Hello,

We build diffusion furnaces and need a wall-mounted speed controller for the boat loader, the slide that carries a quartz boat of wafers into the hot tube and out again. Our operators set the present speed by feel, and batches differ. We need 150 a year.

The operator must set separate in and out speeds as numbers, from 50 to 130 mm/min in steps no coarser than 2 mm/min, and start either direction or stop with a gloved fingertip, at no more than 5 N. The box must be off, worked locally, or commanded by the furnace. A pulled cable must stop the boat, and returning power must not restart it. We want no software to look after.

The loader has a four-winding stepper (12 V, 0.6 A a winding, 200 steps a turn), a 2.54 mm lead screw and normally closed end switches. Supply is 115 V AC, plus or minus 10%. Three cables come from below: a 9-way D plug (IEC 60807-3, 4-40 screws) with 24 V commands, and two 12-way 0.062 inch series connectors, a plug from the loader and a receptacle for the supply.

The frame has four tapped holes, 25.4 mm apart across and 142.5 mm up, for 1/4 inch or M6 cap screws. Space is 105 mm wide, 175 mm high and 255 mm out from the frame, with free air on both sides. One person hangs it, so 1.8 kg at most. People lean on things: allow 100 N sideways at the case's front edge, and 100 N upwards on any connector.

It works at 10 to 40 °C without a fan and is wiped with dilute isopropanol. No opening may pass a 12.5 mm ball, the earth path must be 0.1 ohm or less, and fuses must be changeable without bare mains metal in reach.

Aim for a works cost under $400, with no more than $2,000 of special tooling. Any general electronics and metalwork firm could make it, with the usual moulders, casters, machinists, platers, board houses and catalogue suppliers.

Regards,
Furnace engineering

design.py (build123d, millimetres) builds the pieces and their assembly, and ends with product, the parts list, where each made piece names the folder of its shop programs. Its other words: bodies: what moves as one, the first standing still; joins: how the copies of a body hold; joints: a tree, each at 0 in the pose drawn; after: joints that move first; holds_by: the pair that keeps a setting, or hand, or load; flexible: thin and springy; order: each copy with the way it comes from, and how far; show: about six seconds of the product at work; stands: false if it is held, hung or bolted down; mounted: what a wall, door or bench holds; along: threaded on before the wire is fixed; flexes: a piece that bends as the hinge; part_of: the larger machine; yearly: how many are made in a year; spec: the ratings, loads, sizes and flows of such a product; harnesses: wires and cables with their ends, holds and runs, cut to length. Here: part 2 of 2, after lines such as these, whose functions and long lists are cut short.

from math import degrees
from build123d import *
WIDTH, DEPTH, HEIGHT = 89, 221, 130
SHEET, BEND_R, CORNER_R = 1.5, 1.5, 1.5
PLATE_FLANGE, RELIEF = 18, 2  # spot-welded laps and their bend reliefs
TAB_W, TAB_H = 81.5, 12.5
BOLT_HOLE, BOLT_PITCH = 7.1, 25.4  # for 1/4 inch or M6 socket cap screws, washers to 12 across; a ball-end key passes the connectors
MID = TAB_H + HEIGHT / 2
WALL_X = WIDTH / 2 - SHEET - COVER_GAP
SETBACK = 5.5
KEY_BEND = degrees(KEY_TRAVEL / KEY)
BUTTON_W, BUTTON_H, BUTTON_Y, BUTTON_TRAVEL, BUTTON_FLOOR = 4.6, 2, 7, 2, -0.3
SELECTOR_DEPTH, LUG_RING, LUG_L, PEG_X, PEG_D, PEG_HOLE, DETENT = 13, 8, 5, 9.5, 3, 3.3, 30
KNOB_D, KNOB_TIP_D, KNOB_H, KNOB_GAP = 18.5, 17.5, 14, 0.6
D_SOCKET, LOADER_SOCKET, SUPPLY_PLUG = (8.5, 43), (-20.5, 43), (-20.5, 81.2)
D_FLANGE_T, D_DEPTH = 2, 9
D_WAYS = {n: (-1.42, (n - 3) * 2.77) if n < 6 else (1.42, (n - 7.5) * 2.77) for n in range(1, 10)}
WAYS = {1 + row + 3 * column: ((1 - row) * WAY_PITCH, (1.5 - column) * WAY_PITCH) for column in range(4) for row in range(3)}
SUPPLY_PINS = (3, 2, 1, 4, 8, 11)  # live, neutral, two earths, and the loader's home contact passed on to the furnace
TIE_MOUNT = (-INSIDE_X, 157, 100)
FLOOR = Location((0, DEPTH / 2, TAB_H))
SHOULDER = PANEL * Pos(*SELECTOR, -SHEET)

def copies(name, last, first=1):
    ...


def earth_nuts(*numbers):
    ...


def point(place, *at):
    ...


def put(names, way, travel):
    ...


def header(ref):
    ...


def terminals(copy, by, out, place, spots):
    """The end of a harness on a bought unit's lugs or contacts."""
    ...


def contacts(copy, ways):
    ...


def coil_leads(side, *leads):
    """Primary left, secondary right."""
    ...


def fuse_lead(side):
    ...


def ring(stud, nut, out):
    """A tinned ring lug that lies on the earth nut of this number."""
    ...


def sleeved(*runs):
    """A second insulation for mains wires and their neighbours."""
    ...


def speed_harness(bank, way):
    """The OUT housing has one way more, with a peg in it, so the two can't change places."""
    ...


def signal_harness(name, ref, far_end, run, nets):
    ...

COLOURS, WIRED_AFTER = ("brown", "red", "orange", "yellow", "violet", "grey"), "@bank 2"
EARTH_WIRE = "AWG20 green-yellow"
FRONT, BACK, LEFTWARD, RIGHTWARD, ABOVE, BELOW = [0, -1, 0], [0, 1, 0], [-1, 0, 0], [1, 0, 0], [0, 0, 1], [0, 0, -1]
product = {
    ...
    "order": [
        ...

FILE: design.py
        {"group": "floor", "steps": [{"put": ["Bottom cover-1"]}, put(["Cover stud-1"], ABOVE, 20),
                                     *[put([name], ABOVE, 20) for name in earth_nuts(4, 9)],
                                     put(["Loader socket-1", "Loader contacts-1"], ABOVE, 30),
                                     put(["Supply plug-1", "Supply pins-1"], ABOVE, 30), put(["D socket-1"], ABOVE, 30),
                                     put(copies("Jack post", 2), BELOW, 15), put(copies("Jack nut", 2), ABOVE, 15)]},
        put(["@floor"], BELOW, 40),
        put(copies("Cover screw", 2), RIGHTWARD, 10), put(copies("Cover screw", 6, 5), LEFTWARD, 10),
        {"group": "lid", "steps": [{"put": ["Top cover-1"]}, put(["Cover stud-2"], BELOW, 20), *[put([name], BELOW, 20) for name in earth_nuts(5, 10)]]},
        put(["@lid"], ABOVE, 30),
        put(copies("Cover screw", 4, 3), RIGHTWARD, 10), put(copies("Cover screw", 8, 7), LEFTWARD, 10),
    ],
    "harnesses": [
        # Wires are soldered to their units on the bench; here they are laid at one step
        speed_harness(0, "IN"), speed_harness(1, "OUT"),
        signal_harness("Keys", "J5", {"board": "Key board-1", "ref": "J1"}, [65], "LOCAL GO_IN GO_OUT STOP +5V GND"),
        signal_harness("Mode", "J6", terminals("Selector-1", "solder", BACK, SHOULDER * Pos(0, 0, -SELECTOR_DEPTH - LUG_L),
                                               {n: lug.position for n, lug in enumerate(PolarLocations(LUG_RING, 4), 1)}), [75], "+5V STOP REMOTE LOCAL"),
        signal_harness("Remote", "J7", terminals("D socket-1", "solder", ABOVE, FLOOR * Pos(*D_SOCKET, SHEET + D_DEPTH), {n: D_WAYS[n] for n in (1, 2, 3, 5)}),
                       [85], "REM_IN REM_OUT REM_PERMIT - REM_COM"),
        # A 20 ohm winding draws 0.5 to 0.63 A over the range of the mains; its wires are sized for 0.7
        {"name": "Loader", "after": WIRED_AFTER,
         "ends": {"board": header("J2"), "loader": contacts("Loader contacts-1", sorted(WAYS.keys() - {3})),
                  "furnace": contacts("Supply pins-1", SUPPLY_PINS[4:])},
         "runs": [["board", 100, "loader"], *sleeved(["loader", 55, "furnace"])],
         "wires": [*[["MOTOR", f"board.{n}", f"loader.{n + 3}", "AWG22 red", 0.7] for n in (1, 2)],
                   *[[f"COIL{n}", f"board.{n + 2}", f"loader.{n + 5}", f"AWG22 {COLOURS[n + 1]}", 0.7] for n in (1, 2, 3, 4)],
                   ["GND", "board.7", "loader.10", "AWG24 blue", 0.01],
                   ["END_IN", "board.8", "loader.11", "AWG24 brown", 0.01], ["END_OUT", "board.9", "loader.12", "AWG24 pink", 0.01],
                   ["HOME_A", "furnace.8", "loader.1", "AWG24 violet", 0.1], ["HOME_B", "furnace.11", "loader.2", "AWG24 grey", 0.1]]},
        {"name": "Secondary", "after": WIRED_AFTER, "ends": {"board": header("J1"), "coil": coil_leads(1, 1, 2)}, "runs": sleeved(["board", 42, "coil"]),
         "wires": [[f"AC{n}", f"board.{n}", f"coil.{n}", "AWG20 yellow", 2.2] for n in (1, 2)]},
        {"name": "Mains", "after": WIRED_AFTER,  # switched by the furnace; the selector's OFF opens the motor's relay
         "ends": {"inlet": contacts("Supply pins-1", SUPPLY_PINS[:2]), "fuse": fuse_lead(-1), "coil": coil_leads(-1, 2)},
         "holds": {"tie": {"tie": "Tie mount-1", "at": point(Pos(TIE_MOUNT), 6.5, 0, 0), "along": ABOVE}},
         "runs": sleeved(["inlet", 135, [-34, 200, 50], [-34, 172, 52], "tie"], ["tie", 70, "fuse"], ["tie", 65, "coil"]),
         "wires": [["L", "inlet.3", "fuse.1", "AWG20 black", 0.25], ["N", "inlet.2", "coil.2", "AWG20 white", 0.25]]},
        {"name": "Fused live", "after": WIRED_AFTER,  # the two units' leads meet in an insulated crimp
         "ends": {"fuse": fuse_lead(1), "crimp": {"by": "splice", "at": [-15, 181, 129], "along": LEFTWARD}, "coil": coil_leads(-1, 1)},
         "runs": sleeved(["fuse", 30, "crimp", 55, "coil"]),
         "wires": [["L_FUSED", end, "crimp.1", "AWG20 black", 0.25] for end in ("fuse.1", "coil.1")]},
        {"name": "Earth", "after": "Earth nut-1", "ends": {"inlet": contacts("Supply pins-1", SUPPLY_PINS[2:4]), "stud": ring("Earth stud-1", 1, [-0.8, 0, 0.6])},
         "runs": [["inlet", 100, "stud"]], "wires": [["PE", pin, "stud.1", EARTH_WIRE] for pin in ("inlet.1", "inlet.4")]},
        {"name": "Loader earth", "after": "Earth nut-6", "ends": {"stud": ring("Earth stud-1", 6, LEFTWARD), "loader": contacts("Loader contacts-1", [3])},
         "runs": [["stud", 120, "loader"]], "wires": [["PE", "stud.1", "loader.3", EARTH_WIRE]]},
        {"name": "Lower bond", "after": "Earth nut-2", "ends": {"case": ring("Bond stud-1", 2, LEFTWARD), "cover": ring("Cover stud-1", 4, BACK)},
         "runs": [["case", 140, "cover"]], "wires": [["PE", "case.1", "cover.1", EARTH_WIRE]]},
        {"name": "Upper bond", "after": "Earth nut-3", "ends": {"case": ring("Bond stud-2", 3, BELOW), "cover": ring("Cover stud-2", 5, FRONT)},
         "runs": [{"via": ["case", 175, [24, 198, 107], [20, 186, 134], [16, 84, 134], "cover"], "dressed": True}],  # long enough to swing the cover aside
         "wires": [["PE", "case.1", "cover.1", EARTH_WIRE]]},
    ],
    "spec": {
        "size": [WIDTH + 3.6, DEPTH + KNOB_H + KNOB_GAP - SETBACK, HEIGHT + 2 * TAB_H], "grams": 1450,
        "volts": 115, "watts": 20, "ip": 20, "range_c": [10, 40],
        "mates": [["Rear plate-1", f"holes {BOLT_PITCH}"], ["D socket-1", "D-sub 9 socket"],
                  ["Loader socket-1", "0.062 inch 12-way receptacle"], ["Supply plug-1", "0.062 inch 12-way plug"]],
        "loads": [{"on": "Loader socket-1", "newtons": 100, "way": ABOVE}, {"on": "Overlay-1", "newtons": 100, "way": BACK},
                  {"on": "Side wall-2", "newtons": 100, "way": RIGHTWARD, "at": [-WALL_X, PLATE_FLANGE, MID]}, {"joint": "mode", "newton_metres": 1}],
    },
    "show": [
        {"move": {"mode": -DETENT}, "seconds": 0.7},
        {"move": {"push 4": BUTTON_TRAVEL, "digit 2": 36}, "seconds": 0.5}, {"move": {"push 4": 0}, "seconds": 0.3},
        {"move": {"push 5": BUTTON_TRAVEL, "digit 3": -36}, "seconds": 0.5}, {"move": {"push 5": 0}, "seconds": 0.3},
        {"move": {"mode": DETENT}, "seconds": 1},
        *[{"move": {key: stroke}, "seconds": 0.35} for key in ("in", "stop", "out") for stroke in (KEY_BEND, 0)],
        {"move": {"mode": 0}, "seconds": 0.7},
    ],
}
